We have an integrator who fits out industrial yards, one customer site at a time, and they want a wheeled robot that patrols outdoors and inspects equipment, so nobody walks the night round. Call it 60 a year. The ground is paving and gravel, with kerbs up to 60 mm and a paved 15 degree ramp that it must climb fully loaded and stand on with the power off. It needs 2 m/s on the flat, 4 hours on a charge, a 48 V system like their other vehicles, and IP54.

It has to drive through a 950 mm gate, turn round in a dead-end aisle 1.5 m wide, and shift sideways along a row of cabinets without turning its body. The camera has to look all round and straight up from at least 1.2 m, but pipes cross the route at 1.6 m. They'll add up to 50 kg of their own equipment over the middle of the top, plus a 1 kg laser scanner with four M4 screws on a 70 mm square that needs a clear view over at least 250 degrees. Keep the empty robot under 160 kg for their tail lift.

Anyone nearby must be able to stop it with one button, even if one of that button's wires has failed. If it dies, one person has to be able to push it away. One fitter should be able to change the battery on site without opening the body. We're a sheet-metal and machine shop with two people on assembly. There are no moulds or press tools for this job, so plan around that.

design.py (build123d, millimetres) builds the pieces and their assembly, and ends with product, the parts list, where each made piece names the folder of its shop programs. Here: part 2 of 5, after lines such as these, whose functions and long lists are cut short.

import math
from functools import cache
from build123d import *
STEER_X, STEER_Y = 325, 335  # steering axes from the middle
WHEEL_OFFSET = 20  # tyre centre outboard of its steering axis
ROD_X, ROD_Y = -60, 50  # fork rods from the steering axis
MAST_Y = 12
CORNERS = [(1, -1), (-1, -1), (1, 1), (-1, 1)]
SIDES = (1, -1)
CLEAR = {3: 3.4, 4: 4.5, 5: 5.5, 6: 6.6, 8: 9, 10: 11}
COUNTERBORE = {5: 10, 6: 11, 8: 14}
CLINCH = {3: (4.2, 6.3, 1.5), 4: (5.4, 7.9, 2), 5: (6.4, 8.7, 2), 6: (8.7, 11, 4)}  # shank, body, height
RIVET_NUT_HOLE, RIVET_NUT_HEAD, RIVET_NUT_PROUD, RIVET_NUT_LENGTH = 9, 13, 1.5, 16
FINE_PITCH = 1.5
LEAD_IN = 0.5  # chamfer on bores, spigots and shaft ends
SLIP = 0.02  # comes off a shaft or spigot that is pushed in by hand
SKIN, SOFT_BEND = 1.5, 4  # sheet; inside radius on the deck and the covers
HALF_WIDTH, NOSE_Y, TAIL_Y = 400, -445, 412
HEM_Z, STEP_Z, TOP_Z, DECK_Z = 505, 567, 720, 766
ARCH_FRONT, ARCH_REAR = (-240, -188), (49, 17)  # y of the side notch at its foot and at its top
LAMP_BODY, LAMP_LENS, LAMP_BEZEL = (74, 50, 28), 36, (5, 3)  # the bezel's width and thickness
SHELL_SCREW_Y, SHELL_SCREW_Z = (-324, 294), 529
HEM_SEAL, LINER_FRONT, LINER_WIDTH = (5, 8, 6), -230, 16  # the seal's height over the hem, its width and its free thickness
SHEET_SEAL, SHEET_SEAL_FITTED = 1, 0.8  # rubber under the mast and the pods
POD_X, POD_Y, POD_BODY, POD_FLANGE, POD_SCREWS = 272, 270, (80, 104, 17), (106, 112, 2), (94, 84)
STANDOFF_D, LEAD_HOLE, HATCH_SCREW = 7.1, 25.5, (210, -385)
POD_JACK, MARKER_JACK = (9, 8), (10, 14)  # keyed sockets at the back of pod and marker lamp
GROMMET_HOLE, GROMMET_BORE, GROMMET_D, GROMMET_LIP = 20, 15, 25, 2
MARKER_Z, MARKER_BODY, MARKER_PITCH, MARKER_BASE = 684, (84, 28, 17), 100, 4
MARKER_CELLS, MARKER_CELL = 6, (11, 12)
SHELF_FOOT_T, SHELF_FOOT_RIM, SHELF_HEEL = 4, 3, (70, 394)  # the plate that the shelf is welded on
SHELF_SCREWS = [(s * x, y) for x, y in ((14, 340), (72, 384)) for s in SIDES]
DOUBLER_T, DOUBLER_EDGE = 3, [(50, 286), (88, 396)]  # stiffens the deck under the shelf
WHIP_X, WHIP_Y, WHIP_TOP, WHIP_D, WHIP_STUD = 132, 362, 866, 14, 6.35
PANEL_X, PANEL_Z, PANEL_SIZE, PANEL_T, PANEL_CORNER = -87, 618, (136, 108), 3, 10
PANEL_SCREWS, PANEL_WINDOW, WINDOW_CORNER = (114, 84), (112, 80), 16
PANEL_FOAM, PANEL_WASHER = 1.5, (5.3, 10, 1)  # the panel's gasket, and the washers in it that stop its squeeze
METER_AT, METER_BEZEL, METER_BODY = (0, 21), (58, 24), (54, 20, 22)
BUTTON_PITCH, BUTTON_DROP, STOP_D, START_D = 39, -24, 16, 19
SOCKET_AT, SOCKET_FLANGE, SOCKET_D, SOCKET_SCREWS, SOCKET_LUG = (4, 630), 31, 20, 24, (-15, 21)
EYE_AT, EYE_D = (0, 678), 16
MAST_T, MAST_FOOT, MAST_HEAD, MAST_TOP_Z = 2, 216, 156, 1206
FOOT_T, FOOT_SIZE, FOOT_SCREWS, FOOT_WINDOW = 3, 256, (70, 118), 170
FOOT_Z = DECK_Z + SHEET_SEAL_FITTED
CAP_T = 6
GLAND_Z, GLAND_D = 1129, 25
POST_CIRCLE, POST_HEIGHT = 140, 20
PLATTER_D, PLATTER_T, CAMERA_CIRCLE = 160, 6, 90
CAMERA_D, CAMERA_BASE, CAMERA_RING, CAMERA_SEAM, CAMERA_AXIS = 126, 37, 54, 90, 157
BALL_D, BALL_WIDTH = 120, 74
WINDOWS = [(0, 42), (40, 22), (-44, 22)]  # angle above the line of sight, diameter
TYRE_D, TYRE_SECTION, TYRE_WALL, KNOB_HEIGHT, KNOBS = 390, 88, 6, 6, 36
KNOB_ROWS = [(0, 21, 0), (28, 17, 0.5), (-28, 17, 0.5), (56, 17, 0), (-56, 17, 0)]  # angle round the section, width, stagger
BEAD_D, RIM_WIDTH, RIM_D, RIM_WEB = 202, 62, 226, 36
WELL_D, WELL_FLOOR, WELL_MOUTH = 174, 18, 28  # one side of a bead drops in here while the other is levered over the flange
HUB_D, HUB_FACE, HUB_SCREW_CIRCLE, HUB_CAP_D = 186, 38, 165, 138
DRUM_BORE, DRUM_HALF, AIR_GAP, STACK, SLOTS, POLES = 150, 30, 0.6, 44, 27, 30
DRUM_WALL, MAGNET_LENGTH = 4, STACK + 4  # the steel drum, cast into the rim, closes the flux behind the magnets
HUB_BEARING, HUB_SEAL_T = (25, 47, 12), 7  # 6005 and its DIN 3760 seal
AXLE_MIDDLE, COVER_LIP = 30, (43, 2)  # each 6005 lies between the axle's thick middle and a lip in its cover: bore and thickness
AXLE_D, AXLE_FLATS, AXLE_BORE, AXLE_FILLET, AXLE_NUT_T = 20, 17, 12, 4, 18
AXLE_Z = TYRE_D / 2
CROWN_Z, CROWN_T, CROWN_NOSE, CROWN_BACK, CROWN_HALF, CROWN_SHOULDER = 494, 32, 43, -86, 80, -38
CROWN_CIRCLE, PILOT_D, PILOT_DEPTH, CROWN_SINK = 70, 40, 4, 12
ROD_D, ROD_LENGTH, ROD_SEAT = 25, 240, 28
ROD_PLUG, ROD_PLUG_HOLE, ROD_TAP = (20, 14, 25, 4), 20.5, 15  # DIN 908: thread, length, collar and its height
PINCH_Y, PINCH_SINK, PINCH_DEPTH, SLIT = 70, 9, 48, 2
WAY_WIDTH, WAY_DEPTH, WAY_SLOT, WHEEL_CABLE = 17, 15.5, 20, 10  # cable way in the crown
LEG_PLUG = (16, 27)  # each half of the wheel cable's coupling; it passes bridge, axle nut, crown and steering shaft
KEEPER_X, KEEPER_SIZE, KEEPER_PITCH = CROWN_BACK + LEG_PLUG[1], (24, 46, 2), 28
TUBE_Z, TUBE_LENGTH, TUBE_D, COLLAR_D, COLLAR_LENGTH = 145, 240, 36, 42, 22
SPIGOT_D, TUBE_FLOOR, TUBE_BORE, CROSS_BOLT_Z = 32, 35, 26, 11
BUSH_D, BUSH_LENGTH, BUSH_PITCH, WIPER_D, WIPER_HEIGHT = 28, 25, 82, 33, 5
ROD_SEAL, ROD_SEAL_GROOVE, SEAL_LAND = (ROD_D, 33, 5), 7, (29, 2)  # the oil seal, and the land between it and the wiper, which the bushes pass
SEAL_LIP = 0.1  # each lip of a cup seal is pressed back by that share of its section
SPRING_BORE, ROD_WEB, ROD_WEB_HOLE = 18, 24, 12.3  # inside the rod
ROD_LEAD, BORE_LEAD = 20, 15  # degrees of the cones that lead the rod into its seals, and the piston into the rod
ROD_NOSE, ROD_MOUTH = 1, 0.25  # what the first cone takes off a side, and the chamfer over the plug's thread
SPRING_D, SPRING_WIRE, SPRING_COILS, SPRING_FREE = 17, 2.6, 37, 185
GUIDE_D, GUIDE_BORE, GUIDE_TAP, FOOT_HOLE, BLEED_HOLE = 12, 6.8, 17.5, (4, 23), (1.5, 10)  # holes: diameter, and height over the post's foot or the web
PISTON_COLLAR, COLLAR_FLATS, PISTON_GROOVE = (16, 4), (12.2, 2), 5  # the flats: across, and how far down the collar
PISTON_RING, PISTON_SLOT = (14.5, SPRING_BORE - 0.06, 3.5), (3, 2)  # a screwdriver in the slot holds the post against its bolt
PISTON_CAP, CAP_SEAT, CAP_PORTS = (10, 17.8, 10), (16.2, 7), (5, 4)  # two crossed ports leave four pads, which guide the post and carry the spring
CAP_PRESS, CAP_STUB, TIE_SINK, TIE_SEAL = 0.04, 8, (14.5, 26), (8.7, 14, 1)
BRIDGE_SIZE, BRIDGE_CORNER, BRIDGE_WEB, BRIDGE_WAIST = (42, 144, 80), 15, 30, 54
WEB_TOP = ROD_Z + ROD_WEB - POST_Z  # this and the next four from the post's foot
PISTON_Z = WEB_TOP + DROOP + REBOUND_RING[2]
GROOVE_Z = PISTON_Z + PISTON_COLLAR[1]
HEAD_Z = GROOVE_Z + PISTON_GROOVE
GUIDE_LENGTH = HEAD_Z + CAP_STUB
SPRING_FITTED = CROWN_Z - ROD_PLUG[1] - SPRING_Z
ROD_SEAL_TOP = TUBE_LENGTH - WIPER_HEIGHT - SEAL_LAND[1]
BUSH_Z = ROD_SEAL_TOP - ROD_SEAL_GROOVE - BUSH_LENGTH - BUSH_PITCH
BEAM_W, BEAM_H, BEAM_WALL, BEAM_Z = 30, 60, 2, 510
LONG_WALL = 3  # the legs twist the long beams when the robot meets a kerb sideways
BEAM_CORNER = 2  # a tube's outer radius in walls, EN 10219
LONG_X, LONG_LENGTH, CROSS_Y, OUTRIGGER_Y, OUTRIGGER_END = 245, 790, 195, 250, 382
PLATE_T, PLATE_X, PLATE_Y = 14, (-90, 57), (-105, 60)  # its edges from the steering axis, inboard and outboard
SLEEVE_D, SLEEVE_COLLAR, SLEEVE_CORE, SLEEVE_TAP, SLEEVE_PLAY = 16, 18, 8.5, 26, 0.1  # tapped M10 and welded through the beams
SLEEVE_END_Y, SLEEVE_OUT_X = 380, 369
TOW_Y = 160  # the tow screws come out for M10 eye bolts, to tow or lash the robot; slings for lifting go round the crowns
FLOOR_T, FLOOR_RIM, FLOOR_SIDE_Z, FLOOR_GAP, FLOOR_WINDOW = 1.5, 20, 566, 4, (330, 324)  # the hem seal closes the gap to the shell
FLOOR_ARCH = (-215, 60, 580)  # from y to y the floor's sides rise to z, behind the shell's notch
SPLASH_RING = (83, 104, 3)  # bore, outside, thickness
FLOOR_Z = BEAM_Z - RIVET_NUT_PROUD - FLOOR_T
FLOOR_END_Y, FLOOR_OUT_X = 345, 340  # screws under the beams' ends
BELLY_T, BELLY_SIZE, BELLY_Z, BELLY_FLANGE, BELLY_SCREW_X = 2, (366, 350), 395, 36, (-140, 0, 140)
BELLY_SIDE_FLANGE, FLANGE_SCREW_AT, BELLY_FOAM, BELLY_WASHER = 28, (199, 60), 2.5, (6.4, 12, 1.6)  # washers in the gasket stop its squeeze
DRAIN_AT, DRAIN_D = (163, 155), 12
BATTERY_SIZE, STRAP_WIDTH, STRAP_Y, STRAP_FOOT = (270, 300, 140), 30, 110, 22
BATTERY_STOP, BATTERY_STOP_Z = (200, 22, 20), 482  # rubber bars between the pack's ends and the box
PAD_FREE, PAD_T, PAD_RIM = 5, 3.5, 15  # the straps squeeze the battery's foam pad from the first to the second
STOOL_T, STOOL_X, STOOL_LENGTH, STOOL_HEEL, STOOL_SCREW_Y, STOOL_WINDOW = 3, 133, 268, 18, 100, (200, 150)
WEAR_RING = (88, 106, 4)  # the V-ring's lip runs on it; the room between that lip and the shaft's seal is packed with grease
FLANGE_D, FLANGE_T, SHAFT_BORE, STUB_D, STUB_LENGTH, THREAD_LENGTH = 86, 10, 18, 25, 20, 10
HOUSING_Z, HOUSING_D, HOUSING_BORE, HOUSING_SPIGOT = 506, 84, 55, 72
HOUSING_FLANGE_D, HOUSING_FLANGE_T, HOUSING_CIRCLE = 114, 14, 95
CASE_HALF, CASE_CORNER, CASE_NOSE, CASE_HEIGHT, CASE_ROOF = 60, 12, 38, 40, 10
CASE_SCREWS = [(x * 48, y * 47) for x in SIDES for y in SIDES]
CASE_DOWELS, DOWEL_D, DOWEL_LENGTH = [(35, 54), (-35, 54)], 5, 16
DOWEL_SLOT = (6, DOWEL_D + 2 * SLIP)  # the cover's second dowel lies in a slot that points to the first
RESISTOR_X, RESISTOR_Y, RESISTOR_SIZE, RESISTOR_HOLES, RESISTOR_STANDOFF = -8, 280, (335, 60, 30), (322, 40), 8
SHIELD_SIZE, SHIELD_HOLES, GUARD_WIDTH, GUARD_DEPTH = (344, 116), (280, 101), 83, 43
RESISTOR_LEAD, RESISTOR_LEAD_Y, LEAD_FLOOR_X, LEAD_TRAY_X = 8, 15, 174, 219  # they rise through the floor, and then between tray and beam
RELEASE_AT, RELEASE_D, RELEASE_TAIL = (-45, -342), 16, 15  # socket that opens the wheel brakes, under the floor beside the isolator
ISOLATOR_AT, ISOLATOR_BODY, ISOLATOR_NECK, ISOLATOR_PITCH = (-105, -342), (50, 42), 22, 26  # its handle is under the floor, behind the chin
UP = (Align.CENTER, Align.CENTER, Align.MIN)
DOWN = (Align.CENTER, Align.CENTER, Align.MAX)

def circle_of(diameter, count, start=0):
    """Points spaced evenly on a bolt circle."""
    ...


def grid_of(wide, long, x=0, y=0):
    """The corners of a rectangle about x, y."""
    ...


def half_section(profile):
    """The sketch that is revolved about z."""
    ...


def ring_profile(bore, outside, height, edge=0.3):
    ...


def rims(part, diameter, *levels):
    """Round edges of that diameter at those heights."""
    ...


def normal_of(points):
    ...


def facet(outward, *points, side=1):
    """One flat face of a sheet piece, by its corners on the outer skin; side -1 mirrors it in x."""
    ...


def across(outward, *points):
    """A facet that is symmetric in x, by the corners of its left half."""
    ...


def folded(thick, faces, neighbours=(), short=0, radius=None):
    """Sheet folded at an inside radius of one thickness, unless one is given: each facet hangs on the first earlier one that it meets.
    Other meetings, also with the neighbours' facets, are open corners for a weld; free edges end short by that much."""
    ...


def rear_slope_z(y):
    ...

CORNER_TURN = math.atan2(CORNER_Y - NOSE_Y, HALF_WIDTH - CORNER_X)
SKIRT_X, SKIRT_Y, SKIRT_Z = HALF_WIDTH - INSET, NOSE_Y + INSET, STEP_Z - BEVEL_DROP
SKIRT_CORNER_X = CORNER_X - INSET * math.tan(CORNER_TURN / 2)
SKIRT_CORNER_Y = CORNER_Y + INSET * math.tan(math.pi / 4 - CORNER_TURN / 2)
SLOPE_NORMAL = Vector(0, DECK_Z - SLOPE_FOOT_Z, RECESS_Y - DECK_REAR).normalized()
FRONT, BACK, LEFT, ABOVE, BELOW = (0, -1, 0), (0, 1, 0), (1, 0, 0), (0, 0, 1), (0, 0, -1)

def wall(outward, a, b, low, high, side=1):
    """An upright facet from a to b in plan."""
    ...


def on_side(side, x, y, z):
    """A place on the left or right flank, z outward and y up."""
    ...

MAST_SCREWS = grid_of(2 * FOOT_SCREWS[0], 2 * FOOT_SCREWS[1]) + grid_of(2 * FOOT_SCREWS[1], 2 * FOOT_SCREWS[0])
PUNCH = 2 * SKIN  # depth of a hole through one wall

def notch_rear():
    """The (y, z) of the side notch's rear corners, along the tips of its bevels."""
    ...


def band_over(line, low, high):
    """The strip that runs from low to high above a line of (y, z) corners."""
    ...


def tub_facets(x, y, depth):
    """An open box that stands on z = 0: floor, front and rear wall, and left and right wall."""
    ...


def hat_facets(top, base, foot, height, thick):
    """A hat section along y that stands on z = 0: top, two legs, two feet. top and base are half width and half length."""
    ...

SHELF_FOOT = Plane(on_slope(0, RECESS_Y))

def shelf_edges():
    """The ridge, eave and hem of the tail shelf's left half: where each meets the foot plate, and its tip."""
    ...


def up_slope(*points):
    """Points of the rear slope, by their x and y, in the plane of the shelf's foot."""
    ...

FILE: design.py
def make_shelf_doubler():
    half = up_slope(*DOUBLER_EDGE)
    with BuildPart() as doubler:
        with BuildSketch():
            Polygon(*half[::-1], *[(-x, y) for x, y in half], align=None)
            fillet(vertices(), DOUBLER_T)
            with Locations(*up_slope(*SHELF_SCREWS)):
                Circle(CLEAR[4] / 2, mode=Mode.SUBTRACT)
        extrude(amount=DOUBLER_T, dir=ABOVE)
    return doubler.part


def make_shelf_foot():
    half = [tuple(SHELF_FOOT.to_local_coords(root))[:2] for root, _ in shelf_edges()] + up_slope(SHELF_HEEL)
    with BuildPart() as foot:
        with BuildSketch():
            Polygon(*half[::-1], *[(-x, y) for x, y in half], align=None)
            offset(amount=SHELF_FOOT_RIM)
            with Locations(*up_slope(*SHELF_SCREWS)):
                Circle(CLINCH[4][0] / 2, mode=Mode.SUBTRACT)
        extrude(amount=SHELF_FOOT_T, dir=ABOVE)
    return foot.part


def panel_outline():
    with BuildSketch() as outline:
        Rectangle(*PANEL_SIZE)
        chamfer(vertices(), PANEL_CORNER)
        fillet(vertices(), PANEL_CORNER / 2)
    return outline.sketch


def make_panel_gasket():  # at its free thickness
    with BuildPart() as gasket:
        with BuildSketch():
            add(panel_outline())
            RectangleRounded(*PANEL_WINDOW, WINDOW_CORNER, mode=Mode.SUBTRACT)
            with GridLocations(*PANEL_SCREWS, 2, 2):
                Circle(PANEL_WASHER[1] / 2, mode=Mode.SUBTRACT)
        extrude(amount=PANEL_FOAM)
    return gasket.part


def make_control_panel():
    with BuildPart() as panel:
        with BuildSketch():
            add(panel_outline())
            with GridLocations(*PANEL_SCREWS, 2, 2):
                Circle(CLEAR[4] / 2, mode=Mode.SUBTRACT)
            with Locations(METER_AT):
                Rectangle(METER_BODY[0] + 0.4, METER_BODY[1] + 0.4, mode=Mode.SUBTRACT)
            for x, d in ((-BUTTON_PITCH, START_D), (0, STOP_D), (BUTTON_PITCH, START_D)):
                with Locations((x, BUTTON_DROP)):
                    Circle(d / 2 + 0.15, mode=Mode.SUBTRACT)
        extrude(amount=PANEL_T)
    return panel.part


# ---- Mast
MAST_HEIGHT = MAST_TOP_Z - CAP_T - FOOT_Z - FOOT_T


def mast_facets():
    """Front, left, rear and right wall."""
    low, high, gap = MAST_FOOT / 2, MAST_HEAD / 2, MAST_T / 10
    front = across(FRONT, (low, -low, gap), (high, -high, MAST_HEIGHT))
    return [[p.rotate(Axis.Z, 90 * k) for p in front] for k in range(4)]


def on_gland():
    """The cable gland's place on the mast's rear wall, z outward."""
    z = GLAND_Z - FOOT_Z - FOOT_T
    rear = mast_facets()[2]
    corner, out = rear[0], normal_of(rear)
    return Plane((0, corner.Y - (z - corner.Z) * out.Z / out.Y, z), (1, 0, 0), out).location


def make_mast_front():
    with BuildPart() as half:
        add(folded(MAST_T, mast_facets()[:2], mast_facets()[2:]))
    return half.part


def make_mast_rear():
    with BuildPart() as half:
        add(folded(MAST_T, mast_facets()[2:], mast_facets()[:2]))
        with Locations(on_gland()):
            Hole(GLAND_D / 2 + 0.15, PUNCH)
    return half.part


def foot_outline(hole):
    with BuildSketch() as outline:
        RectangleRounded(FOOT_SIZE, FOOT_SIZE, 10)
        RectangleRounded(FOOT_WINDOW, FOOT_WINDOW, 20, mode=Mode.SUBTRACT)
        with Locations(*MAST_SCREWS):
            Circle(hole / 2, mode=Mode.SUBTRACT)
    return outline.sketch


def make_mast_foot():
    with BuildPart() as foot:
        extrude(foot_outline(CLEAR[6]), FOOT_T)
    return foot.part


def make_mast_gasket():  # at its free thickness; its holes close on the screws
    with BuildPart() as gasket:
        extrude(foot_outline(6), SHEET_SEAL)
    return gasket.part


POSTS = circle_of(POST_CIRCLE, 4, 45)
CAMERA_SCREWS = circle_of(CAMERA_CIRCLE, 4)


def make_mast_cap():
    with BuildPart() as cap:
        with BuildSketch():
            RectangleRounded(MAST_HEAD, MAST_HEAD, MAST_T)
            with Locations(*POSTS):
                Circle(5 / 2, mode=Mode.SUBTRACT)  # M5
        extrude(amount=CAP_T)
    return cap.part


def make_camera_plate():
    with BuildPart() as plate:
        with BuildSketch():
            Circle(PLATTER_D / 2)
            with Locations(*POSTS):
                Circle(CLEAR[5] / 2, mode=Mode.SUBTRACT)
            with Locations(*CAMERA_SCREWS):
                Circle(CLEAR[6] / 2, mode=Mode.SUBTRACT)
        extrude(amount=PLATTER_T)
    return plate.part


# ---- Pan-tilt camera, bought; it looks along -y
PAN_PIVOT, TILT_PIVOT, CAMERA_LEAD_Z = 40, 20, 11


def make_camera_base():
    with BuildPart() as base:
        revolve(half_section([(0, 0), (CAMERA_D, 0, 1), (CAMERA_D, CAMERA_BASE, 1), (PAN_PIVOT + 0.1, CAMERA_BASE), (PAN_PIVOT + 0.1, 12), (0, 12)]))
        with Locations(*CAMERA_SCREWS):
            Cylinder(6 / 2, 14, align=UP, mode=Mode.SUBTRACT)  # M6
        with Locations(Location((0, CAMERA_D / 2, CAMERA_LEAD_Z), (-90, 0, 0))):
            Cylinder(6, 12)
    return base.part


def make_camera_yoke():
    body, foot = CAMERA_D - 3, CAMERA_BASE + 0.1
    with BuildPart() as yoke:
        revolve(half_section([(0, 12.1), (PAN_PIVOT, 12.1), (PAN_PIVOT, foot), (CAMERA_D, foot, 1), (CAMERA_D, CAMERA_RING - 2), (body, CAMERA_RING),
                              (body, CAMERA_SEAM - 0.6), (body - 1.2, CAMERA_SEAM), (body, CAMERA_SEAM + 0.6), (body, CAMERA_AXIS), (0, CAMERA_AXIS)]))
        with Locations((0, 0, CAMERA_AXIS)):
            Sphere(body / 2, arc_size1=0, align=UP)
        with BuildSketch(Plane.XZ):
            with Locations((0, CAMERA_AXIS + 10)):
                RectangleRounded(BALL_WIDTH + 2, BALL_D + 22, 30)
        extrude(amount=CAMERA_D, both=True, mode=Mode.SUBTRACT)
        with Locations(Location((0, 0, CAMERA_AXIS), (0, 90, 0))):
            add(ball_drum(BALL_D + 2, BALL_WIDTH + 2), mode=Mode.SUBTRACT)
            Cylinder(TILT_PIVOT / 2 + 0.05, BALL_WIDTH + 24.2, mode=Mode.SUBTRACT)
    return yoke.part


def ball_drum(diameter, width):
    with BuildPart() as drum:
        Sphere(diameter / 2)
        Cylinder(diameter, width, mode=Mode.INTERSECT)
    return drum.part


def on_window(angle, diameter):
    """The seat of a window's glass, z outward."""
    return Rot(90 - angle, 0, 0) * Pos(0, 0, math.sqrt(BALL_D ** 2 - diameter ** 2) / 2 - 2)


def make_camera_ball():
    with BuildPart() as ball:
        add(ball_drum(BALL_D, BALL_WIDTH), rotation=(0, 90, 0))
        Cylinder(TILT_PIVOT / 2, BALL_WIDTH + 24, rotation=(0, 90, 0))
        for angle, diameter in WINDOWS:
            with Locations(on_window(angle, diameter)):
                Cylinder(diameter / 2 + 0.02, 10, align=UP, mode=Mode.SUBTRACT)
    return ball.part


def make_window(diameter):
    with BuildPart() as glass:
        Cylinder(diameter / 2, 1.8, align=UP)
    return glass.part


# ---- Bought units on the shell; each stands on z = 0, with its stud below
def make_head_lamp():
    with BuildPart() as lamp:
        with BuildSketch():
            RectangleRounded(*LAMP_BODY[:2], 16)
        extrude(amount=LAMP_BODY[2])
        fillet(lamp.edges().group_by(Axis.Z)[-1], 3)
        with Locations((0, 0, LAMP_BODY[2])):
            Hole(LAMP_LENS / 2, 8)
        Cylinder(5, 10, align=DOWN)
    return lamp.part


def make_head_lamp_lens():
    with BuildPart() as lens:
        Cylinder(LAMP_LENS / 2, 9, align=UP)
        fillet(lens.edges().group_by(Axis.Z)[-1], 7)
    return lens.part


def make_marker_lamp():
    length, width, _ = MARKER_BODY
    with BuildPart() as lamp:
        with BuildSketch():
            RectangleRounded(length, width, 7)
            SlotCenterToCenter(MARKER_PITCH, width / 2)
            with GridLocations(MARKER_PITCH, 0, 2, 1):
                Circle(CLEAR[4] / 2, mode=Mode.SUBTRACT)
        extrude(amount=MARKER_BASE)
        Cylinder(MARKER_JACK[0] / 2, MARKER_JACK[1], align=DOWN)
    return lamp.part


def make_marker_lens():
    length, width, height = MARKER_BODY
    with BuildPart() as lens:
        with BuildSketch():
            RectangleRounded(length, width, 7)
        extrude(amount=height - MARKER_BASE)
        fillet(lens.edges().group_by(Axis.Z)[-1], 3)
        with BuildSketch(Plane.XY.offset(height - MARKER_BASE)):
            with GridLocations(MARKER_CELL[0], 0, MARKER_CELLS, 1):
                RectangleRounded(MARKER_CELL[0] - 2, MARKER_CELL[1], 2)
        extrude(amount=-1, mode=Mode.SUBTRACT)
    return lens.part


def pod_outline(hole):
    with BuildSketch() as outline:
        RectangleRounded(*POD_FLANGE[:2], 6)
        with GridLocations(*POD_SCREWS, 2, 2):
            Circle(hole / 2, mode=Mode.SUBTRACT)
    return outline.sketch


def make_pod_gasket():  # at its free thickness; it sticks on both sides, so the pod comes off with the cover
    with BuildPart() as gasket:
        extrude(pod_outline(4), SHEET_SEAL)
        Hole(LEAD_HOLE / 2)
    return gasket.part


def make_satellite_pod():
    with BuildPart() as pod:
        extrude(pod_outline(CLEAR[4]), POD_FLANGE[2])
        with BuildSketch(Plane.XY.offset(POD_FLANGE[2])):
            RectangleRounded(*POD_BODY[:2], 10)
        extrude(amount=POD_BODY[2] - POD_FLANGE[2], taper=25)
        Cylinder(POD_JACK[0] / 2, POD_JACK[1], align=DOWN)
    return pod.part


def make_whip_antenna():
    knuckle = 10
    upright = math.degrees(math.acos(SLOPE_NORMAL.Z))
    length = WHIP_TOP - rear_slope_z(WHIP_Y) - knuckle * SLOPE_NORMAL.Z
    with BuildPart() as whip:
        Cylinder(WHIP_STUD / 2, 9, align=DOWN)  # SMA bulkhead, 1/4-36
        Cylinder(WHIP_D / 2 - 0.5, knuckle, align=UP)
        with Locations(Location((0, 0, knuckle), (upright, 0, 0))):
            Sphere(WHIP_D / 2 + 0.5)
            Cone(WHIP_D / 2, WHIP_D / 2 - 2, length, align=UP)
        fillet(whip.edges().sort_by(Axis.Z)[-1], 4)
    return whip.part


def make_meter():
    with BuildPart() as meter:
        Box(*METER_BEZEL, 1.5, align=UP)
        Box(*METER_BODY, align=DOWN)
        with Locations((0, 0, 1.5)):
            with GridLocations(12, 0, 4, 1):
                Box(9, 16, 0.8, mode=Mode.SUBTRACT)
    return meter.part


def barrel(thread, collar, proud, depth):
    """A panel unit's body: collar, threaded barrel, and the block behind it."""
    with BuildPart() as body:
        revolve(half_section([(0, -depth), (thread - 2, -depth), (thread - 2, -12), (thread, -12), (thread, 0), (collar, 0), (collar, proud, 0.8), (0, proud)]))
    return body.part


def make_stop_body():
    with BuildPart() as body:
        add(barrel(STOP_D, 20, 5, 34))
        with Locations((0, 0, 5)):
            Hole(6.6, 5)
    return body.part


def make_stop_head():
    with BuildPart() as head:
        with Locations((0, 0, 13)):
            Cylinder(12.5, 12, align=UP)
        fillet(head.edges().group_by(Axis.Z)[-1], 5)
        with Locations((0, 0, 4)):
            Cylinder(6.55, 10, align=UP)
    return head.part


def make_start_button():
    with BuildPart() as button:
        add(barrel(START_D, 22, 2, 32))
        Cylinder(7.25, 3, align=UP)
    return button.part


def make_main_switch():
    with BuildPart() as switch:
        add(barrel(START_D, 23, 5, 36))
        Box(6, 19, 14, align=UP)
    return switch.part


def make_rear_camera():
    with BuildPart() as eye:
        add(barrel(EYE_D, 20, 4, 22))
        with Locations((0, 0, 4)):
            Hole(5, 1)
    return eye.part


def make_charging_socket():
    with BuildPart() as socket:
        with BuildSketch():
            RectangleRounded(SOCKET_FLANGE, SOCKET_FLANGE, 3.5)
            SlotArc(Edge.make_line((-SOCKET_SCREWS / 2, SOCKET_SCREWS / 2), SOCKET_LUG), 6)  # lug of the cap's tether
            with GridLocations(SOCKET_SCREWS, SOCKET_SCREWS, 2, 2):
                Circle(CLEAR[3] / 2, mode=Mode.SUBTRACT)
        extrude(amount=3)
        Cylinder(SOCKET_D / 2 + 3, 15, align=UP)  # screw cap
        chamfer(socket.edges().group_by(Axis.Z)[-1], 1.5)
        Cylinder(SOCKET_D / 2, 20, align=DOWN)
    return socket.part


def make_gland():
    with BuildPart() as gland:
        with BuildSketch():
            RegularPolygon(16, 6, major_radius=False)
        extrude(amount=7)
        revolve(half_section([(0, -8), (GLAND_D, -8), (GLAND_D, 10), (31, 10), (31, 27, 5), (0, 27)]))
        Hole(5)
    return gland.part


# ---- Leg: +x points outboard
CROWN_SCREWS = circle_of(CROWN_CIRCLE, 6, 30)
CROWN_DOWEL, CROWN_SLOT_DEPTH = (CROWN_CIRCLE / 2, 0), DOWEL_LENGTH / 2 + 2
RODS = [(ROD_X, s * ROD_Y) for s in SIDES]
KEEPER_SCREWS = [(KEEPER_X, s * KEEPER_PITCH / 2) for s in SIDES]
KEEPER_TAP = 10


def crown_outline():
    reach = math.hypot(CROWN_SHOULDER, CROWN_HALF)
    turn = math.atan2(CROWN_HALF, CROWN_SHOULDER) - math.acos(CROWN_NOSE / reach)
    x, y = CROWN_NOSE * math.cos(turn), CROWN_NOSE * math.sin(turn)
    with BuildSketch() as outline:
        with BuildLine():
            Polyline((x, y), (CROWN_SHOULDER, CROWN_HALF), (CROWN_BACK, CROWN_HALF), (CROWN_BACK, -CROWN_HALF), (CROWN_SHOULDER, -CROWN_HALF), (x, -y))
            ThreePointArc((x, -y), (CROWN_NOSE, 0), (x, y))
        make_face()
        fillet(outline.vertices().group_by(Axis.X)[1], 15)
        fillet(outline.vertices().group_by(Axis.X)[0], 2)
    return outline.sketch


def crown_slot():  # for the steering shaft's dowel: it points to the pilot
    with BuildSketch() as slot:
        with Locations(CROWN_DOWEL):
            SlotOverall(*DOWEL_SLOT)
    return slot.sketch


def on_pinch(side):
    """A pinch screw's place on the crown's inboard face, z outward."""
    return Location((CROWN_BACK, side * PINCH_Y, -CROWN_T / 2), (0, -90, 0))


def make_crown():
    with BuildPart() as crown:
        extrude(crown_outline(), -CROWN_T)
        Hole(PILOT_D / 2, PILOT_DEPTH + 1)
        extrude(crown_slot(), -CROWN_SLOT_DEPTH, mode=Mode.SUBTRACT)
        with Locations(Location((0, 0, -CROWN_T), (180, 0, 0))):
            with Locations(*CROWN_SCREWS):
                CounterBoreHole(CLEAR[8] / 2, COUNTERBORE[8] / 2, CROWN_SINK)
            with Locations(*RODS):
                CounterBoreHole(ROD_PLUG_HOLE / 2, ROD_D / 2, ROD_SEAT)
            with Locations(*KEEPER_SCREWS):
                Hole(4 / 2, KEEPER_TAP)  # M4
        chamfer(rims(crown.part, PILOT_D, 0) + rims(crown.part, ROD_D, -CROWN_T), LEAD_IN)
        with BuildSketch():  # the wheel cable comes down out of the shaft
            SlotCenterPoint((-WAY_SLOT / 2, 0), (0, 0), WAY_WIDTH)
        extrude(amount=-CROWN_T, mode=Mode.SUBTRACT)
        with Locations((CROWN_BACK, 0, -CROWN_T)):
            Box(-CROWN_BACK - WAY_SLOT, WAY_WIDTH, WAY_DEPTH, align=(Align.MIN, Align.CENTER, Align.MIN), mode=Mode.SUBTRACT)
        for side in SIDES:
            with Locations(on_pinch(side)):
                CounterBoreHole(CLEAR[8] / 2, COUNTERBORE[8] / 2, PINCH_SINK, ROD_X - CROWN_BACK)
                Hole(8 / 2, PINCH_DEPTH)  # M8
            with Locations((ROD_X, side * CROWN_HALF, -CROWN_T / 2)):
                Box(SLIT, 2 * (CROWN_HALF - ROD_Y), CROWN_T, mode=Mode.SUBTRACT)
    return crown.part


def make_cable_keeper():
    with BuildPart() as keeper:
        with BuildSketch():
            RectangleRounded(*KEEPER_SIZE[:2], 6)
            with GridLocations(0, KEEPER_PITCH, 1, 2):
                Circle(CLEAR[4] / 2, mode=Mode.SUBTRACT)
        extrude(amount=-KEEPER_SIZE[2])
    return keeper.part


def make_leg_plug():
    with BuildPart() as plug:
        revolve(half_section([(0, 0), (LEG_PLUG[0], 0), (*LEG_PLUG, 2), (0, LEG_PLUG[1])]))
    return plug.part


ROD_FIT = ROD_D - 0.06  # f7 in the bushes, once it is chromed
ROD_CORE, ROD_TAP_Z = ROD_PLUG[0] - FINE_PITCH, ROD_LENGTH - ROD_TAP  # M20 x 1.5
ROD_OUTSIDE = [(ROD_FIT - 2 * ROD_NOSE, 0), (ROD_FIT, ROD_NOSE / math.tan(math.radians(ROD_LEAD))), (ROD_FIT, ROD_LENGTH, LEAD_IN)]
ROD_INSIDE = [(ROD_PLUG[0], ROD_LENGTH, ROD_MOUTH), (ROD_PLUG[0], ROD_TAP_Z), (ROD_CORE, ROD_TAP_Z), (SPRING_BORE, ROD_TAP_Z - (ROD_CORE - SPRING_BORE) / 2 / math.tan(math.radians(BORE_LEAD))),
              (SPRING_BORE, ROD_WEB), (ROD_WEB_HOLE, ROD_WEB), (ROD_WEB_HOLE, 0)]


def make_fork_rod():
    with BuildPart() as rod:
        revolve(half_section(ROD_OUTSIDE + ROD_INSIDE))
    return rod.part


TUBE_OUTSIDE = [(SPIGOT_D - SLIP, 0, 1), (SPIGOT_D - SLIP, BRIDGE_SIZE[2]), (TUBE_D, BRIDGE_SIZE[2]), (TUBE_D, TUBE_LENGTH - COLLAR_LENGTH - 3),
                (COLLAR_D, TUBE_LENGTH - COLLAR_LENGTH), (COLLAR_D, TUBE_LENGTH, 1)]
TUBE_INSIDE = [(WIPER_D, TUBE_LENGTH, LEAD_IN), (WIPER_D, TUBE_LENGTH - WIPER_HEIGHT), (SEAL_LAND[0], TUBE_LENGTH - WIPER_HEIGHT), (SEAL_LAND[0], ROD_SEAL_TOP), (ROD_SEAL[1], ROD_SEAL_TOP),
               (ROD_SEAL[1], ROD_SEAL_TOP - ROD_SEAL_GROOVE), (BUSH_D, ROD_SEAL_TOP - ROD_SEAL_GROOVE, LEAD_IN), (BUSH_D, BUSH_Z), (TUBE_BORE, BUSH_Z), (TUBE_BORE, TUBE_FLOOR)]


def make_fork_tube():
    with BuildPart() as tube:
        revolve(half_section([(0, 0)] + TUBE_OUTSIDE + TUBE_INSIDE + [(0, TUBE_FLOOR)]))
        with Locations(Rot(180, 0, 0)):
            CounterBoreHole(CLEAR[8] / 2, TIE_SINK[0] / 2, TIE_SINK[1], TUBE_FLOOR)
        with Locations(Location((-SPIGOT_D / 2, 0, CROSS_BOLT_Z), (0, -90, 0))):
            Hole(8 / 2, SPIGOT_D / 2)  # M8, for the cross bolt
    return tube.part


def plain_tube(bore, outside, length):
    with BuildPart() as tube:
        Cylinder(outside / 2, length, align=UP)
        Hole(bore / 2)
    return tube.part


BUSH_SPACER = (TUBE_BORE - 0.4, BUSH_D - 0.1, BUSH_PITCH - BUSH_LENGTH)


def make_bush_spacer():
    return plain_tube(*BUSH_SPACER)


GUIDE_PROFILE = [(GUIDE_BORE, 0), (GUIDE_D, 0, LEAD_IN), (GUIDE_D, PISTON_Z), (PISTON_COLLAR[0], PISTON_Z), (PISTON_COLLAR[0], GROOVE_Z), (GUIDE_D, GROOVE_Z),
                 (GUIDE_D, HEAD_Z, 0.3), (PISTON_CAP[0] + CAP_PRESS, HEAD_Z), (PISTON_CAP[0] + CAP_PRESS, GUIDE_LENGTH, LEAD_IN), (GUIDE_BORE, GUIDE_LENGTH)]
BLEED_Z = WEB_TOP + BLEED_HOLE[1]


def make_guide_post():
    with BuildPart() as post:
        revolve(half_section(GUIDE_PROFILE))
        Cylinder(8 / 2, GUIDE_TAP, align=UP, mode=Mode.SUBTRACT)  # M8, for the tie bolt
        with Locations(Location((0, 0, FOOT_HOLE[1]), (0, 90, 0))):
            Hole(FOOT_HOLE[0] / 2)
        with Locations(Location((0, 0, BLEED_Z), (0, 90, 0))):
            Cylinder(BLEED_HOLE[0] / 2, GUIDE_D, align=UP, mode=Mode.SUBTRACT)
        with Locations((0, 0, GUIDE_LENGTH)):
            Box(2 * SPRING_BORE, *PISTON_SLOT, align=DOWN, mode=Mode.SUBTRACT)
        with BuildSketch(Plane.XY.offset(GROOVE_Z)):
            Circle(SPRING_BORE / 2)
            Rectangle(COLLAR_FLATS[0], COLLAR_FLATS[0], mode=Mode.SUBTRACT)
        extrude(amount=-COLLAR_FLATS[1], mode=Mode.SUBTRACT)
    return post.part


PISTON_RING_PROFILE = [(PISTON_RING[0], 0), (PISTON_RING[1], 0, 0.3), (*PISTON_RING[1:], 0.3), (PISTON_RING[0], PISTON_RING[2])]
CAP_PROFILE = [(PISTON_CAP[0], 0, 0.3), (CAP_SEAT[0], 0), CAP_SEAT, (PISTON_CAP[1], CAP_SEAT[1], 0.3), (*PISTON_CAP[1:], 0.3), (PISTON_CAP[0], PISTON_CAP[2])]


def make_piston_ring():
    with BuildPart() as ring:
        revolve(half_section(PISTON_RING_PROFILE))
    return ring.part


def make_piston_cap():
    with BuildPart() as cap:
        revolve(half_section(CAP_PROFILE))
        with Locations((0, 0, PISTON_CAP[2])):
            with PolarLocations(0, 2, angular_range=180):
                Box(2 * SPRING_BORE, *CAP_PORTS, align=DOWN, mode=Mode.SUBTRACT)
    return cap.part


def make_fork_spring():
    return plain_tube(SPRING_D - 2 * SPRING_WIRE, SPRING_D, SPRING_FITTED)


def cup_seal(bore, outside, height):
    """A U-cup on its heel, as sold: its lips, toward +z, stand out into the faces that they seal."""
    wall = (outside - bore) / 2
    half = [(0.4, 0.5), (0.2, 1), (0, 1), (-SEAL_LIP, 0.85), (0.05, 0.4), (0.05, 0)]
    with BuildPart() as seal:
        revolve(half_section([(bore + 2 * a * wall, b * height) for a, b in half + [(1 - a, b) for a, b in half[::-1]]]))
    return seal.part


def make_rod_plug():  # seats the spring, closes the rod and holds it in the crown
    thread, length, collar, high = ROD_PLUG
    with BuildPart() as plug:
        revolve(half_section([(0, -length), (thread, -length, 0.9), (thread, 0), (collar, 0), (collar, high, LEAD_IN), (0, high)]))
        extrude(Pos(0, 0, high) * hexagon(10), -7.5, mode=Mode.SUBTRACT)
    return plug.part


def axle_section(play=0):
    """The hub axle's end with its two flats, which lie across x."""
    with BuildSketch() as section:
        Circle(AXLE_D / 2 + play)
        Rectangle(AXLE_FLATS + 2 * play, 2 * AXLE_D, mode=Mode.INTERSECT)
        fillet(section.vertices().filter_by(lambda v: abs(v.Y) > 1), AXLE_FILLET + play)
    return section.sketch


def bridge_outline():
    thick, long, _ = BRIDGE_SIZE
    with BuildSketch() as outline:
        RectangleRounded(thick, long, BRIDGE_CORNER)
        with Locations((-BRIDGE_WEB, 0)):
            RectangleRounded(thick, BRIDGE_WAIST, 9, mode=Mode.SUBTRACT)  # room for the axle nut
    return outline.sketch


def make_axle_bridge():
    thick, _, height = BRIDGE_SIZE
    with BuildPart() as bridge:
        extrude(bridge_outline(), height)
        with GridLocations(0, 2 * ROD_Y, 1, 2):
            Hole(SPIGOT_D / 2)
        chamfer(rims(bridge.part, SPIGOT_D, height), LEAD_IN)
        extrude(Plane.YZ * Pos(0, AXLE_Z - TUBE_Z) * axle_section(0.05), thick, both=True, mode=Mode.SUBTRACT)
        with Locations(*[Location((-thick / 2, s * ROD_Y, CROSS_BOLT_Z), (0, -90, 0)) for s in SIDES]):
            Hole(CLEAR[8] / 2, thick / 2)
    return bridge.part


def make_fork_bush():
    with BuildPart() as bush:
        revolve(half_section(ring_profile(ROD_D, BUSH_D, BUSH_LENGTH)))
    return bush.part


def make_fork_wiper():
    with BuildPart() as wiper:
        revolve(half_section([(ROD_D + 1.5, 0), (WIPER_D, 0), (WIPER_D, WIPER_HEIGHT), (ROD_D + 4, WIPER_HEIGHT), (ROD_D + 1, WIPER_HEIGHT + 2), (ROD_D, WIPER_HEIGHT + 2), (ROD_D, WIPER_HEIGHT)]))
    return wiper.part


# ---- Wheel, bought: z is the axle, outboard; the tyre's middle lies on z = 0
CARCASS_R = TYRE_SECTION / 2
CARCASS_MID = TYRE_D / 2 - KNOB_HEIGHT - CARCASS_R
AXLE_SHOULDER = ROD_X + BRIDGE_SIZE[0] / 2 - WHEEL_OFFSET
AXLE_END = AXLE_SHOULDER - BRIDGE_WEB - AXLE_NUT_T - 5
MAGNET_BORE = DRUM_BORE - 6
HUB_LIP_Z = HUB_FACE + COVER_LIP[1]
HUB_SEAL_Z = HUB_LIP_Z + HUB_SEAL_T
HUB_SCREWS = circle_of(HUB_SCREW_CIRCLE, 8)


def knob(angle, width):
    """One tread block, curved round the axle."""
    rise = KNOB_HEIGHT + abs(angle) / 40
    with BuildPart() as block:
        with BuildSketch(Plane.XZ):
            with Locations(Location((CARCASS_MID, 0), angle)):
                Polygon((CARCASS_R - 3, -width / 2 - 1), (CARCASS_R + rise, -width / 2), (CARCASS_R + rise, width / 2), (CARCASS_R - 3, width / 2 + 1), align=None)
        revolve(axis=Axis.Z, revolution_arc=0.72 * 360 / KNOBS)
    return block.part


def make_tyre():
    with BuildPart() as tyre:
        with BuildSketch(Plane.XZ):
            with Locations((CARCASS_MID, 0)):
                Circle(CARCASS_R)
            with Locations((BEAD_D / 2, 0)):
                Rectangle((RIM_D - BEAD_D) / 2 + 2, RIM_WIDTH, align=(Align.MIN, Align.CENTER))  # beads
                Rectangle(RIM_D - BEAD_D, RIM_WIDTH - 3 * TYRE_WALL, mode=Mode.SUBTRACT)
            with Locations((CARCASS_MID, 0)):
                Circle(CARCASS_R - TYRE_WALL, mode=Mode.SUBTRACT)
        revolve(axis=Axis.Z)
        rows = [(knob(angle, width), stagger) for angle, width, stagger in KNOB_ROWS]
        add([Rot(0, 0, 360 * (k + stagger - 0.36) / KNOBS) * block for block, stagger in rows for k in range(KNOBS)])
    return tyre.part


def make_inner_tube():
    with BuildPart() as tube:
        Torus(CARCASS_MID, CARCASS_R - TYRE_WALL - 0.2)
        Torus(CARCASS_MID, CARCASS_R - TYRE_WALL - 1.7, mode=Mode.SUBTRACT)
    return tube.part


def make_hub_drum():
    with BuildPart() as drum:
        Cylinder(DRUM_BORE / 2 + DRUM_WALL, MAGNET_LENGTH)
        Hole(DRUM_BORE / 2)
    return drum.part


def make_hub_rim():
    edge = RIM_WIDTH / 2
    half = [(DRUM_BORE, DRUM_HALF), (HUB_D - 4, DRUM_HALF), (HUB_D - 4, RIM_WEB / 2), (BEAD_D - 8, RIM_WEB / 2), (BEAD_D - 6, edge + 1), (BEAD_D + 2, edge + 4), (RIM_D - 8, edge + 4),
            (RIM_D - 3, edge + 7), (RIM_D, edge + 5), (RIM_D - 2, edge), (BEAD_D, edge), (BEAD_D, WELL_MOUTH / 2), (WELL_D, WELL_FLOOR / 2)]
    with BuildPart() as rim:
        revolve(half_section(half + [(d, -z) for d, z in half[::-1]]))
        add(make_hub_drum(), mode=Mode.SUBTRACT)
        with Locations(*[Location((*p, s * DRUM_HALF), (90 - 90 * s, 0, 0)) for s in SIDES for p in HUB_SCREWS]):
            Hole(5 / 2, 12)  # M5
        with Locations(Rot(0, 0, 22.5) * Pos(BEAD_D / 2 - 3, 0, -RIM_WEB / 2)):
            Cylinder(3, 28, align=DOWN)  # valve
    return rim.part


def make_hub_magnets():
    with BuildPart() as magnets:
        with BuildSketch():
            Circle(DRUM_BORE / 2)
            Circle(MAGNET_BORE / 2, mode=Mode.SUBTRACT)
            with PolarLocations(MAGNET_BORE / 2, POLES):
                Rectangle(4, 1.5, mode=Mode.SUBTRACT)
        extrude(amount=MAGNET_LENGTH / 2, both=True)
    return magnets.part

def hub_cover_profile(face):
    _, seat, wide = HUB_BEARING
    return [(seat, HUB_FACE - wide), (seat + 14, HUB_FACE - wide), (seat + 20, HUB_FACE - 4), (DRUM_BORE - 8, HUB_FACE - 4), (DRUM_BORE - 8, DRUM_HALF - 3), (DRUM_BORE, DRUM_HALF - 3),
            (DRUM_BORE, DRUM_HALF), (HUB_D, DRUM_HALF), (HUB_D, HUB_FACE, 2), (seat + 20, HUB_FACE), *face, (COVER_LIP[0], HUB_LIP_Z), (COVER_LIP[0], HUB_FACE), (seat, HUB_FACE)]


def make_hub_outer_cover():
    with BuildPart() as cover:
        revolve(half_section(hub_cover_profile([(HUB_BEARING[1] + 12, HUB_LIP_Z)])))
        with Locations(*HUB_SCREWS):
            Hole(CLEAR[5] / 2)
    return cover.part


def make_hub_inner_cover():
    with BuildPart() as cover:
        revolve(half_section(hub_cover_profile([(HUB_BEARING[1] + 12, HUB_SEAL_Z), (HUB_BEARING[1], HUB_SEAL_Z), (HUB_BEARING[1], HUB_LIP_Z)])))
        with Locations(*HUB_SCREWS):
            Hole(CLEAR[5] / 2)
    return cover.part


def make_hub_cap():
    with BuildPart() as cap:
        revolve(half_section([(0, 5), (HUB_CAP_D - 8, 5), (HUB_CAP_D - 6, 0), (HUB_CAP_D, 0), (HUB_CAP_D, 7, 2), (0, 7)]))
    return cap.part


def make_hub_axle():
    with BuildPart() as axle:
        with Locations((0, 0, AXLE_SHOULDER)):
            Cylinder(HUB_BEARING[0] / 2, HUB_FACE - AXLE_SHOULDER, align=UP)
        Cylinder(AXLE_MIDDLE / 2, 2 * (HUB_FACE - HUB_BEARING[2]))
        extrude(Pos(0, 0, AXLE_SHOULDER) * axle_section(), AXLE_END - AXLE_SHOULDER)
        with Locations((0, 0, AXLE_END)):
            Cylinder(AXLE_BORE / 2, 14, align=UP, mode=Mode.SUBTRACT)  # the cable is potted in here
    return axle.part


def make_hub_stator():
    outside = MAGNET_BORE / 2 - AIR_GAP
    with BuildPart() as stator:
        with BuildSketch():
            Circle(outside)
            Circle(outside - 21, mode=Mode.SUBTRACT)
            with PolarLocations(outside - 7, SLOTS):
                Rectangle(16, 7, mode=Mode.SUBTRACT)
        extrude(amount=STACK / 2, both=True)
        Cylinder(outside - 20, 6)
        Hole(AXLE_MIDDLE / 2)
    return stator.part


def make_hub_winding():
    middle = MAGNET_BORE / 2 - AIR_GAP - 9
    with BuildPart() as winding:
        with BuildSketch(Plane.XZ):
            with Locations((middle, STACK / 2 + 4), (middle, -STACK / 2 - 4)):
                RectangleRounded(14, 8, 3)
        revolve(axis=Axis.Z)
        with PolarLocations(middle, SLOTS):
            Box(11, 6.6, STACK + 6)
    return winding.part


def make_hub_brake():  # spring-applied, with two discs, on the stator's web
    with BuildPart() as brake:
        revolve(half_section([(AXLE_MIDDLE, 3), (98, 3, 1), (98, 19), (90, 19), (90, 22), (98, 22), (98, 25.7), (AXLE_MIDDLE, 25.7)]))
    return brake.part


def make_hub_sensor_board():  # Hall sensors and magnetic encoder
    with BuildPart() as board:
        revolve(half_section([(AXLE_MIDDLE, -3), (AXLE_MIDDLE, -23), (34, -23), (34, -24.6), (96, -24.6), (96, -23), (40, -23), (40, -3)]))
    return board.part


def make_hub_bearing_inner():
    return plain_tube(HUB_BEARING[0], 32, HUB_BEARING[2])


def make_hub_bearing_outer():
    return plain_tube(32.1, *HUB_BEARING[1:])


def lip_seal(shaft, outside, width):
    """A rotary shaft seal, its lip toward +z."""
    r, h = shaft / 2, (outside - shaft) / 2
    shape = [(0.93, 0), (1, 0.1), (1, 0.9), (0.93, 1), (0.76, 1), (0.72, 0.28), (0.3, 0.28), (0.25, 0.42), (0.36, 0.8), (0.23, 0.95), (0, 0.76), (0, 0.68), (0.18, 0.28), (0.2, 0)]
    with BuildPart() as seal:
        with BuildSketch(Plane.XZ):
            Polygon(*[(r + a * h, b * width) for a, b in shape], align=None)
        revolve(axis=Axis.Z)
    return seal.part


# ---- Frame: each beam runs along y about its middle
LONG_BELOW = [(0, s * FLOOR_END_Y) for s in SIDES]
LONG_ABOVE = [(0, MAST_Y + s * STOOL_SCREW_Y) for s in SIDES]
CROSS_LENGTH = 2 * LONG_X - BEAM_W
CROSS_BELOW = [(0, x) for x in BELLY_SCREW_X]
MOUNT_X = 190
CROSS_ABOVE = [(0, s * MOUNT_X) for s in SIDES]
OUTRIGGER_LENGTH = OUTRIGGER_END - LONG_X - BEAM_W / 2
OUTRIGGER_X = OUTRIGGER_END - OUTRIGGER_LENGTH / 2
OUTRIGGER_BELOW = [(0, FLOOR_OUT_X - OUTRIGGER_X)]
LONG_SLEEVES = [(0, s * y) for y in (TOW_Y, OUTRIGGER_Y, SLEEVE_END_Y) for s in SIDES]
OUTRIGGER_SLEEVES = [(0, SLEEVE_OUT_X - OUTRIGGER_X)]
CORNER_SLEEVES = [(LONG_X, OUTRIGGER_Y), (LONG_X, SLEEVE_END_Y), (SLEEVE_OUT_X, OUTRIGGER_Y)]
PLATE_HOLES = [(x - STEER_X, y - STEER_Y) for x, y in CORNER_SLEEVES]
PLATE_SCREWS = [(sx * x, sy * y) for sx, sy in CORNERS for x, y in CORNER_SLEEVES]
TOW_SCREWS = grid_of(2 * LONG_X, 2 * TOW_Y)
FLANGE_SCREWS = grid_of(2 * FLANGE_SCREW_AT[0], 2 * FLANGE_SCREW_AT[1])
SHIELD_SCREWS = grid_of(*SHIELD_HOLES, RESISTOR_X, RESISTOR_Y)
FLOOR_GROMMETS = [(LEAD_FLOOR_X, RESISTOR_Y - s * RESISTOR_LEAD_Y) for s in SIDES]
FLOOR_SCREWS = grid_of(2 * LONG_X, 2 * FLOOR_END_Y) + grid_of(2 * FLOOR_OUT_X, 2 * OUTRIGGER_Y)
BELLY_SCREWS = [(x, s * CROSS_Y) for x in BELLY_SCREW_X for s in SIDES]
STOOL_SCREWS = grid_of(2 * LONG_X, 2 * STOOL_SCREW_Y)
MOUNTS = grid_of(2 * MOUNT_X, 2 * CROSS_Y)
HOUSING_SCREWS = circle_of(HOUSING_CIRCLE, 6)


def beam(length, below, above=(), sleeves=(), wall=BEAM_WALL):
    with BuildPart() as tube:
        with BuildSketch(Plane.XZ):
            RectangleRounded(BEAM_W, BEAM_H, BEAM_CORNER * wall)
            RectangleRounded(BEAM_W - 2 * wall, BEAM_H - 2 * wall, (BEAM_CORNER - 1) * wall, mode=Mode.SUBTRACT)
        extrude(amount=length / 2, both=True)
        with Locations(*[(*p, -BEAM_H / 2) for p in below], *[(*p, BEAM_H / 2) for p in above]):
            Hole(RIVET_NUT_HOLE / 2, 2 * wall)
        for place in sleeves:
            with Locations(place):
                Hole(SLEEVE_D / 2)
    return tube.part


def make_long_beam():
    return beam(LONG_LENGTH, LONG_BELOW, LONG_ABOVE, LONG_SLEEVES, LONG_WALL)


def make_cross_beam():
    return beam(CROSS_LENGTH, CROSS_BELOW, CROSS_ABOVE)


def make_outrigger():
    return beam(OUTRIGGER_LENGTH, OUTRIGGER_BELOW, sleeves=OUTRIGGER_SLEEVES)


SLEEVE_PROFILE = [(SLEEVE_CORE, -RIVET_NUT_PROUD), (SLEEVE_COLLAR, -RIVET_NUT_PROUD), (SLEEVE_COLLAR, 0), (SLEEVE_D - SLEEVE_PLAY, 0), (SLEEVE_D - SLEEVE_PLAY, BEAM_H, 1), (SLEEVE_CORE, BEAM_H)]


def make_frame_sleeve():
    with BuildPart() as sleeve:
        revolve(half_section(SLEEVE_PROFILE))
        with Locations((0, 0, BEAM_H), Location((0, 0, -RIVET_NUT_PROUD), (180, 0, 0))):
            Hole(10 / 2, SLEEVE_TAP)  # M10
    return sleeve.part


def plate_outline():
    with BuildSketch() as outline:
        with Locations((PLATE_X[0], PLATE_Y[0])):
            RectangleRounded(PLATE_X[1] - PLATE_X[0], PLATE_Y[1] - PLATE_Y[0], CASE_CORNER, align=(Align.MIN, Align.MIN))
    return outline.sketch


def make_corner_plate():  # faced on both sides: two of the four lie upside down
    with BuildPart() as plate:
        extrude(plate_outline(), PLATE_T / 2, both=True)
        Hole(HOUSING_SPIGOT / 2)
        chamfer(rims(plate.part, HOUSING_SPIGOT, PLATE_T / 2, -PLATE_T / 2), LEAD_IN)
        with Locations(*PLATE_HOLES):
            Hole(CLEAR[10] / 2)
        with Locations(*HOUSING_SCREWS):
            Hole(CLEAR[8] / 2)
        with Locations(*CASE_SCREWS):
            Hole(6 / 2)  # M6
        with Locations(*CASE_DOWELS):
            Hole(DOWEL_D / 2)
    return plate.part


FLOOR_INSET, FLOOR_RELIEF = SKIN + FLOOR_GAP, FLOOR_T
FLOOR_X = SKIRT_X - FLOOR_INSET
FLOOR_EDGE = [(SKIRT_CORNER_X - FLOOR_INSET * math.tan(CORNER_TURN / 2), SKIRT_Y + FLOOR_INSET), (FLOOR_X, SKIRT_CORNER_Y + FLOOR_INSET * math.tan(math.pi / 4 - CORNER_TURN / 2)),
              (FLOOR_X, TAIL_Y - FLOOR_INSET)]  # its left half, from the front


def make_floor():  # its upright corners are welded shut, but drawn open
    (front, corner, rear), (start, end, top), rim = FLOOR_EDGE, FLOOR_ARCH, FLOOR_Z + FLOOR_RIM
    flank = [(corner[1], FLOOR_Z), (rear[1], FLOOR_Z), (rear[1], FLOOR_SIDE_Z), (end, FLOOR_SIDE_Z), (end, top), (start, top), (start, FLOOR_SIDE_Z), (corner[1], FLOOR_SIDE_Z)]
    slant = Edge.make_line(front, corner)
    slant_ends = [tuple(slant.position_at(s, PositionMode.LENGTH))[:2] for s in (FLOOR_RELIEF, slant.length - FLOOR_RELIEF)]
    faces = [across(BELOW, *[(*p, FLOOR_Z) for p in FLOOR_EDGE]),
             across(FRONT, (*front, FLOOR_Z), (*front, rim)),
             across(BACK, (*rear, FLOOR_Z), (*rear, rim)),
             *[wall(FRONT, *slant_ends, FLOOR_Z, rim, s) for s in SIDES],
             *[facet(LEFT, *[(FLOOR_X, *p) for p in flank], side=s) for s in SIDES]]
    with BuildPart() as floor:
        add(folded(FLOOR_T, faces))
        with BuildSketch(Plane.XY.offset(FLOOR_Z)):
            RectangleRounded(*FLOOR_WINDOW, 10)
            with GridLocations(2 * STEER_X, 2 * STEER_Y, 2, 2):
                Circle(FLANGE_D / 2 + 1)
            with Locations(*FLOOR_SCREWS, *BELLY_SCREWS):
                Circle(CLEAR[6] / 2)
            with Locations(ISOLATOR_AT):
                Circle(ISOLATOR_NECK / 2 + 0.15)
            for points, hole in ((TOW_SCREWS, CLEAR[10]), (FLANGE_SCREWS, CLINCH[6][0]), (SHIELD_SCREWS, STANDOFF_D), (FLOOR_GROMMETS, GROMMET_HOLE), ([RELEASE_AT], RELEASE_D + 0.2)):
                with Locations(*points):
                    Circle(hole / 2)
        extrude(amount=FLOOR_T, mode=Mode.SUBTRACT)
        with Locations(*[on_side(s, FLOOR_X, y, SHELL_SCREW_Z) for s in SIDES for y in SHELL_SCREW_Y]):
            Hole(CLINCH[5][0] / 2, PUNCH)
    return floor.part


def make_hem_seal():  # runs all round the floor's rim and over the side notches; at its free thickness, about its middle
    lift, wide, thick = HEM_SEAL
    hem = [(NOSE_Y, HEM_Z), *zip(ARCH_FRONT, (HEM_Z, SKIRT_Z)), *notch_rear(), (TAIL_Y + thick, HEM_Z)]
    with BuildSketch() as floor:
        Polygon(*FLOOR_EDGE, *[(-x, y) for x, y in FLOOR_EDGE[::-1]], align=None)
    with BuildPart() as seal:
        with BuildSketch(Plane.XY.offset(HEM_Z)):
            offset(floor.sketch, (FLOOR_GAP + thick) / 2)
            offset(floor.sketch, (FLOOR_GAP - thick) / 2, mode=Mode.SUBTRACT)
        extrude(amount=FLOOR_ARCH[2] - HEM_Z)
        extrude(Plane.YZ * band_over(hem, lift, lift + wide), HALF_WIDTH, both=True, mode=Mode.INTERSECT)
    return seal.part


def make_splash_ring():  # closes the floor round a bearing housing
    return plain_tube(*SPLASH_RING)


def make_wear_ring():  # under the floor, for the V-ring's lip
    return plain_tube(*WEAR_RING)


STRAP_X = BATTERY_SIZE[0] / 2 + SKIN + 0.5
STRAP_SCREW_X = STRAP_X + STRAP_FOOT / 2 + SKIN
STRAP_SCREWS = grid_of(2 * STRAP_SCREW_X, 2 * STRAP_Y)


BELLY_RIM = (BELLY_SIZE[0] + 2 * BELLY_SIDE_FLANGE, BELLY_SIZE[1] + 2 * BELLY_FLANGE)
BELLY_TOP = FLOOR_Z - BELLY_WASHER[2]
DRAINS = grid_of(2 * DRAIN_AT[0], 2 * DRAIN_AT[1])


def make_belly_box():
    (x, y), (far_x, far_y), depth = [size / 2 for size in BELLY_SIZE], [size / 2 for size in BELLY_RIM], BELLY_TOP - BELLY_Z - BELLY_T
    seam = y + BELLY_T - 0.2  # the end flanges fill the corners, and are welded to the side flanges
    flanges = [*[across(BELOW, (far_x, s * y, depth), (far_x, s * far_y, depth)) for s in SIDES],
               *[facet(BELOW, (x, -seam, depth), (x, seam, depth), (far_x, seam, depth), (far_x, -seam, depth), side=s) for s in SIDES]]
    with BuildPart() as box:
        add(folded(BELLY_T, tub_facets(x, y, depth) + flanges))
        with Locations(*[(*p, depth) for p in BELLY_SCREWS + FLANGE_SCREWS]):
            Hole(CLEAR[6] / 2, PUNCH)
        with Locations(*STRAP_SCREWS):
            Hole(CLINCH[5][0] / 2, PUNCH)
        with Locations(*DRAINS):
            Hole(DRAIN_D / 2, PUNCH)
    return box.part


def make_belly_gasket():  # at its free thickness, about its middle
    with BuildPart() as gasket:
        with BuildSketch():
            RectangleRounded(*BELLY_RIM, BELLY_T)
            RectangleRounded(*[size + 2 * BELLY_T for size in BELLY_SIZE], BELLY_T, mode=Mode.SUBTRACT)
            with Locations(*BELLY_SCREWS, *FLANGE_SCREWS):
                Circle(BELLY_WASHER[1] / 2, mode=Mode.SUBTRACT)
        extrude(amount=BELLY_FOAM / 2, both=True)
    return gasket.part


def make_drain_valve():  # its slit skin lets water out and none in; the sheet's outer face lies on z = 0
    with BuildPart() as valve:
        revolve(half_section([(0, -2), (DRAIN_D + 5, -2, 1), (DRAIN_D + 5, 0), (DRAIN_D, 0), (DRAIN_D, BELLY_T), (DRAIN_D + 1.4, BELLY_T), (DRAIN_D - 1, BELLY_T + 1.2),
                              (DRAIN_D - 4, BELLY_T + 1.2), (DRAIN_D - 4, -1.4), (0, -1.4)]))
    return valve.part


def make_battery_stop():
    with BuildPart() as stop:
        Box(*BATTERY_STOP)
    return stop.part


def make_battery_pad():
    with BuildPart() as pad:
        with BuildSketch():
            RectangleRounded(BATTERY_SIZE[0] - 10, BATTERY_SIZE[1] - 10, PAD_RIM + 5)
            offset(amount=-PAD_RIM, mode=Mode.SUBTRACT)
        extrude(amount=PAD_FREE)
    return pad.part


def make_battery_strap():
    size = (STRAP_X, STRAP_WIDTH / 2)
    with BuildPart() as strap:
        add(folded(SKIN, hat_facets(size, size, STRAP_FOOT, PAD_T + BATTERY_SIZE[2] + SKIN, SKIN)))
        with GridLocations(2 * STRAP_SCREW_X, 0, 2, 1):
            Hole(CLEAR[5] / 2, PUNCH)
    return strap.part
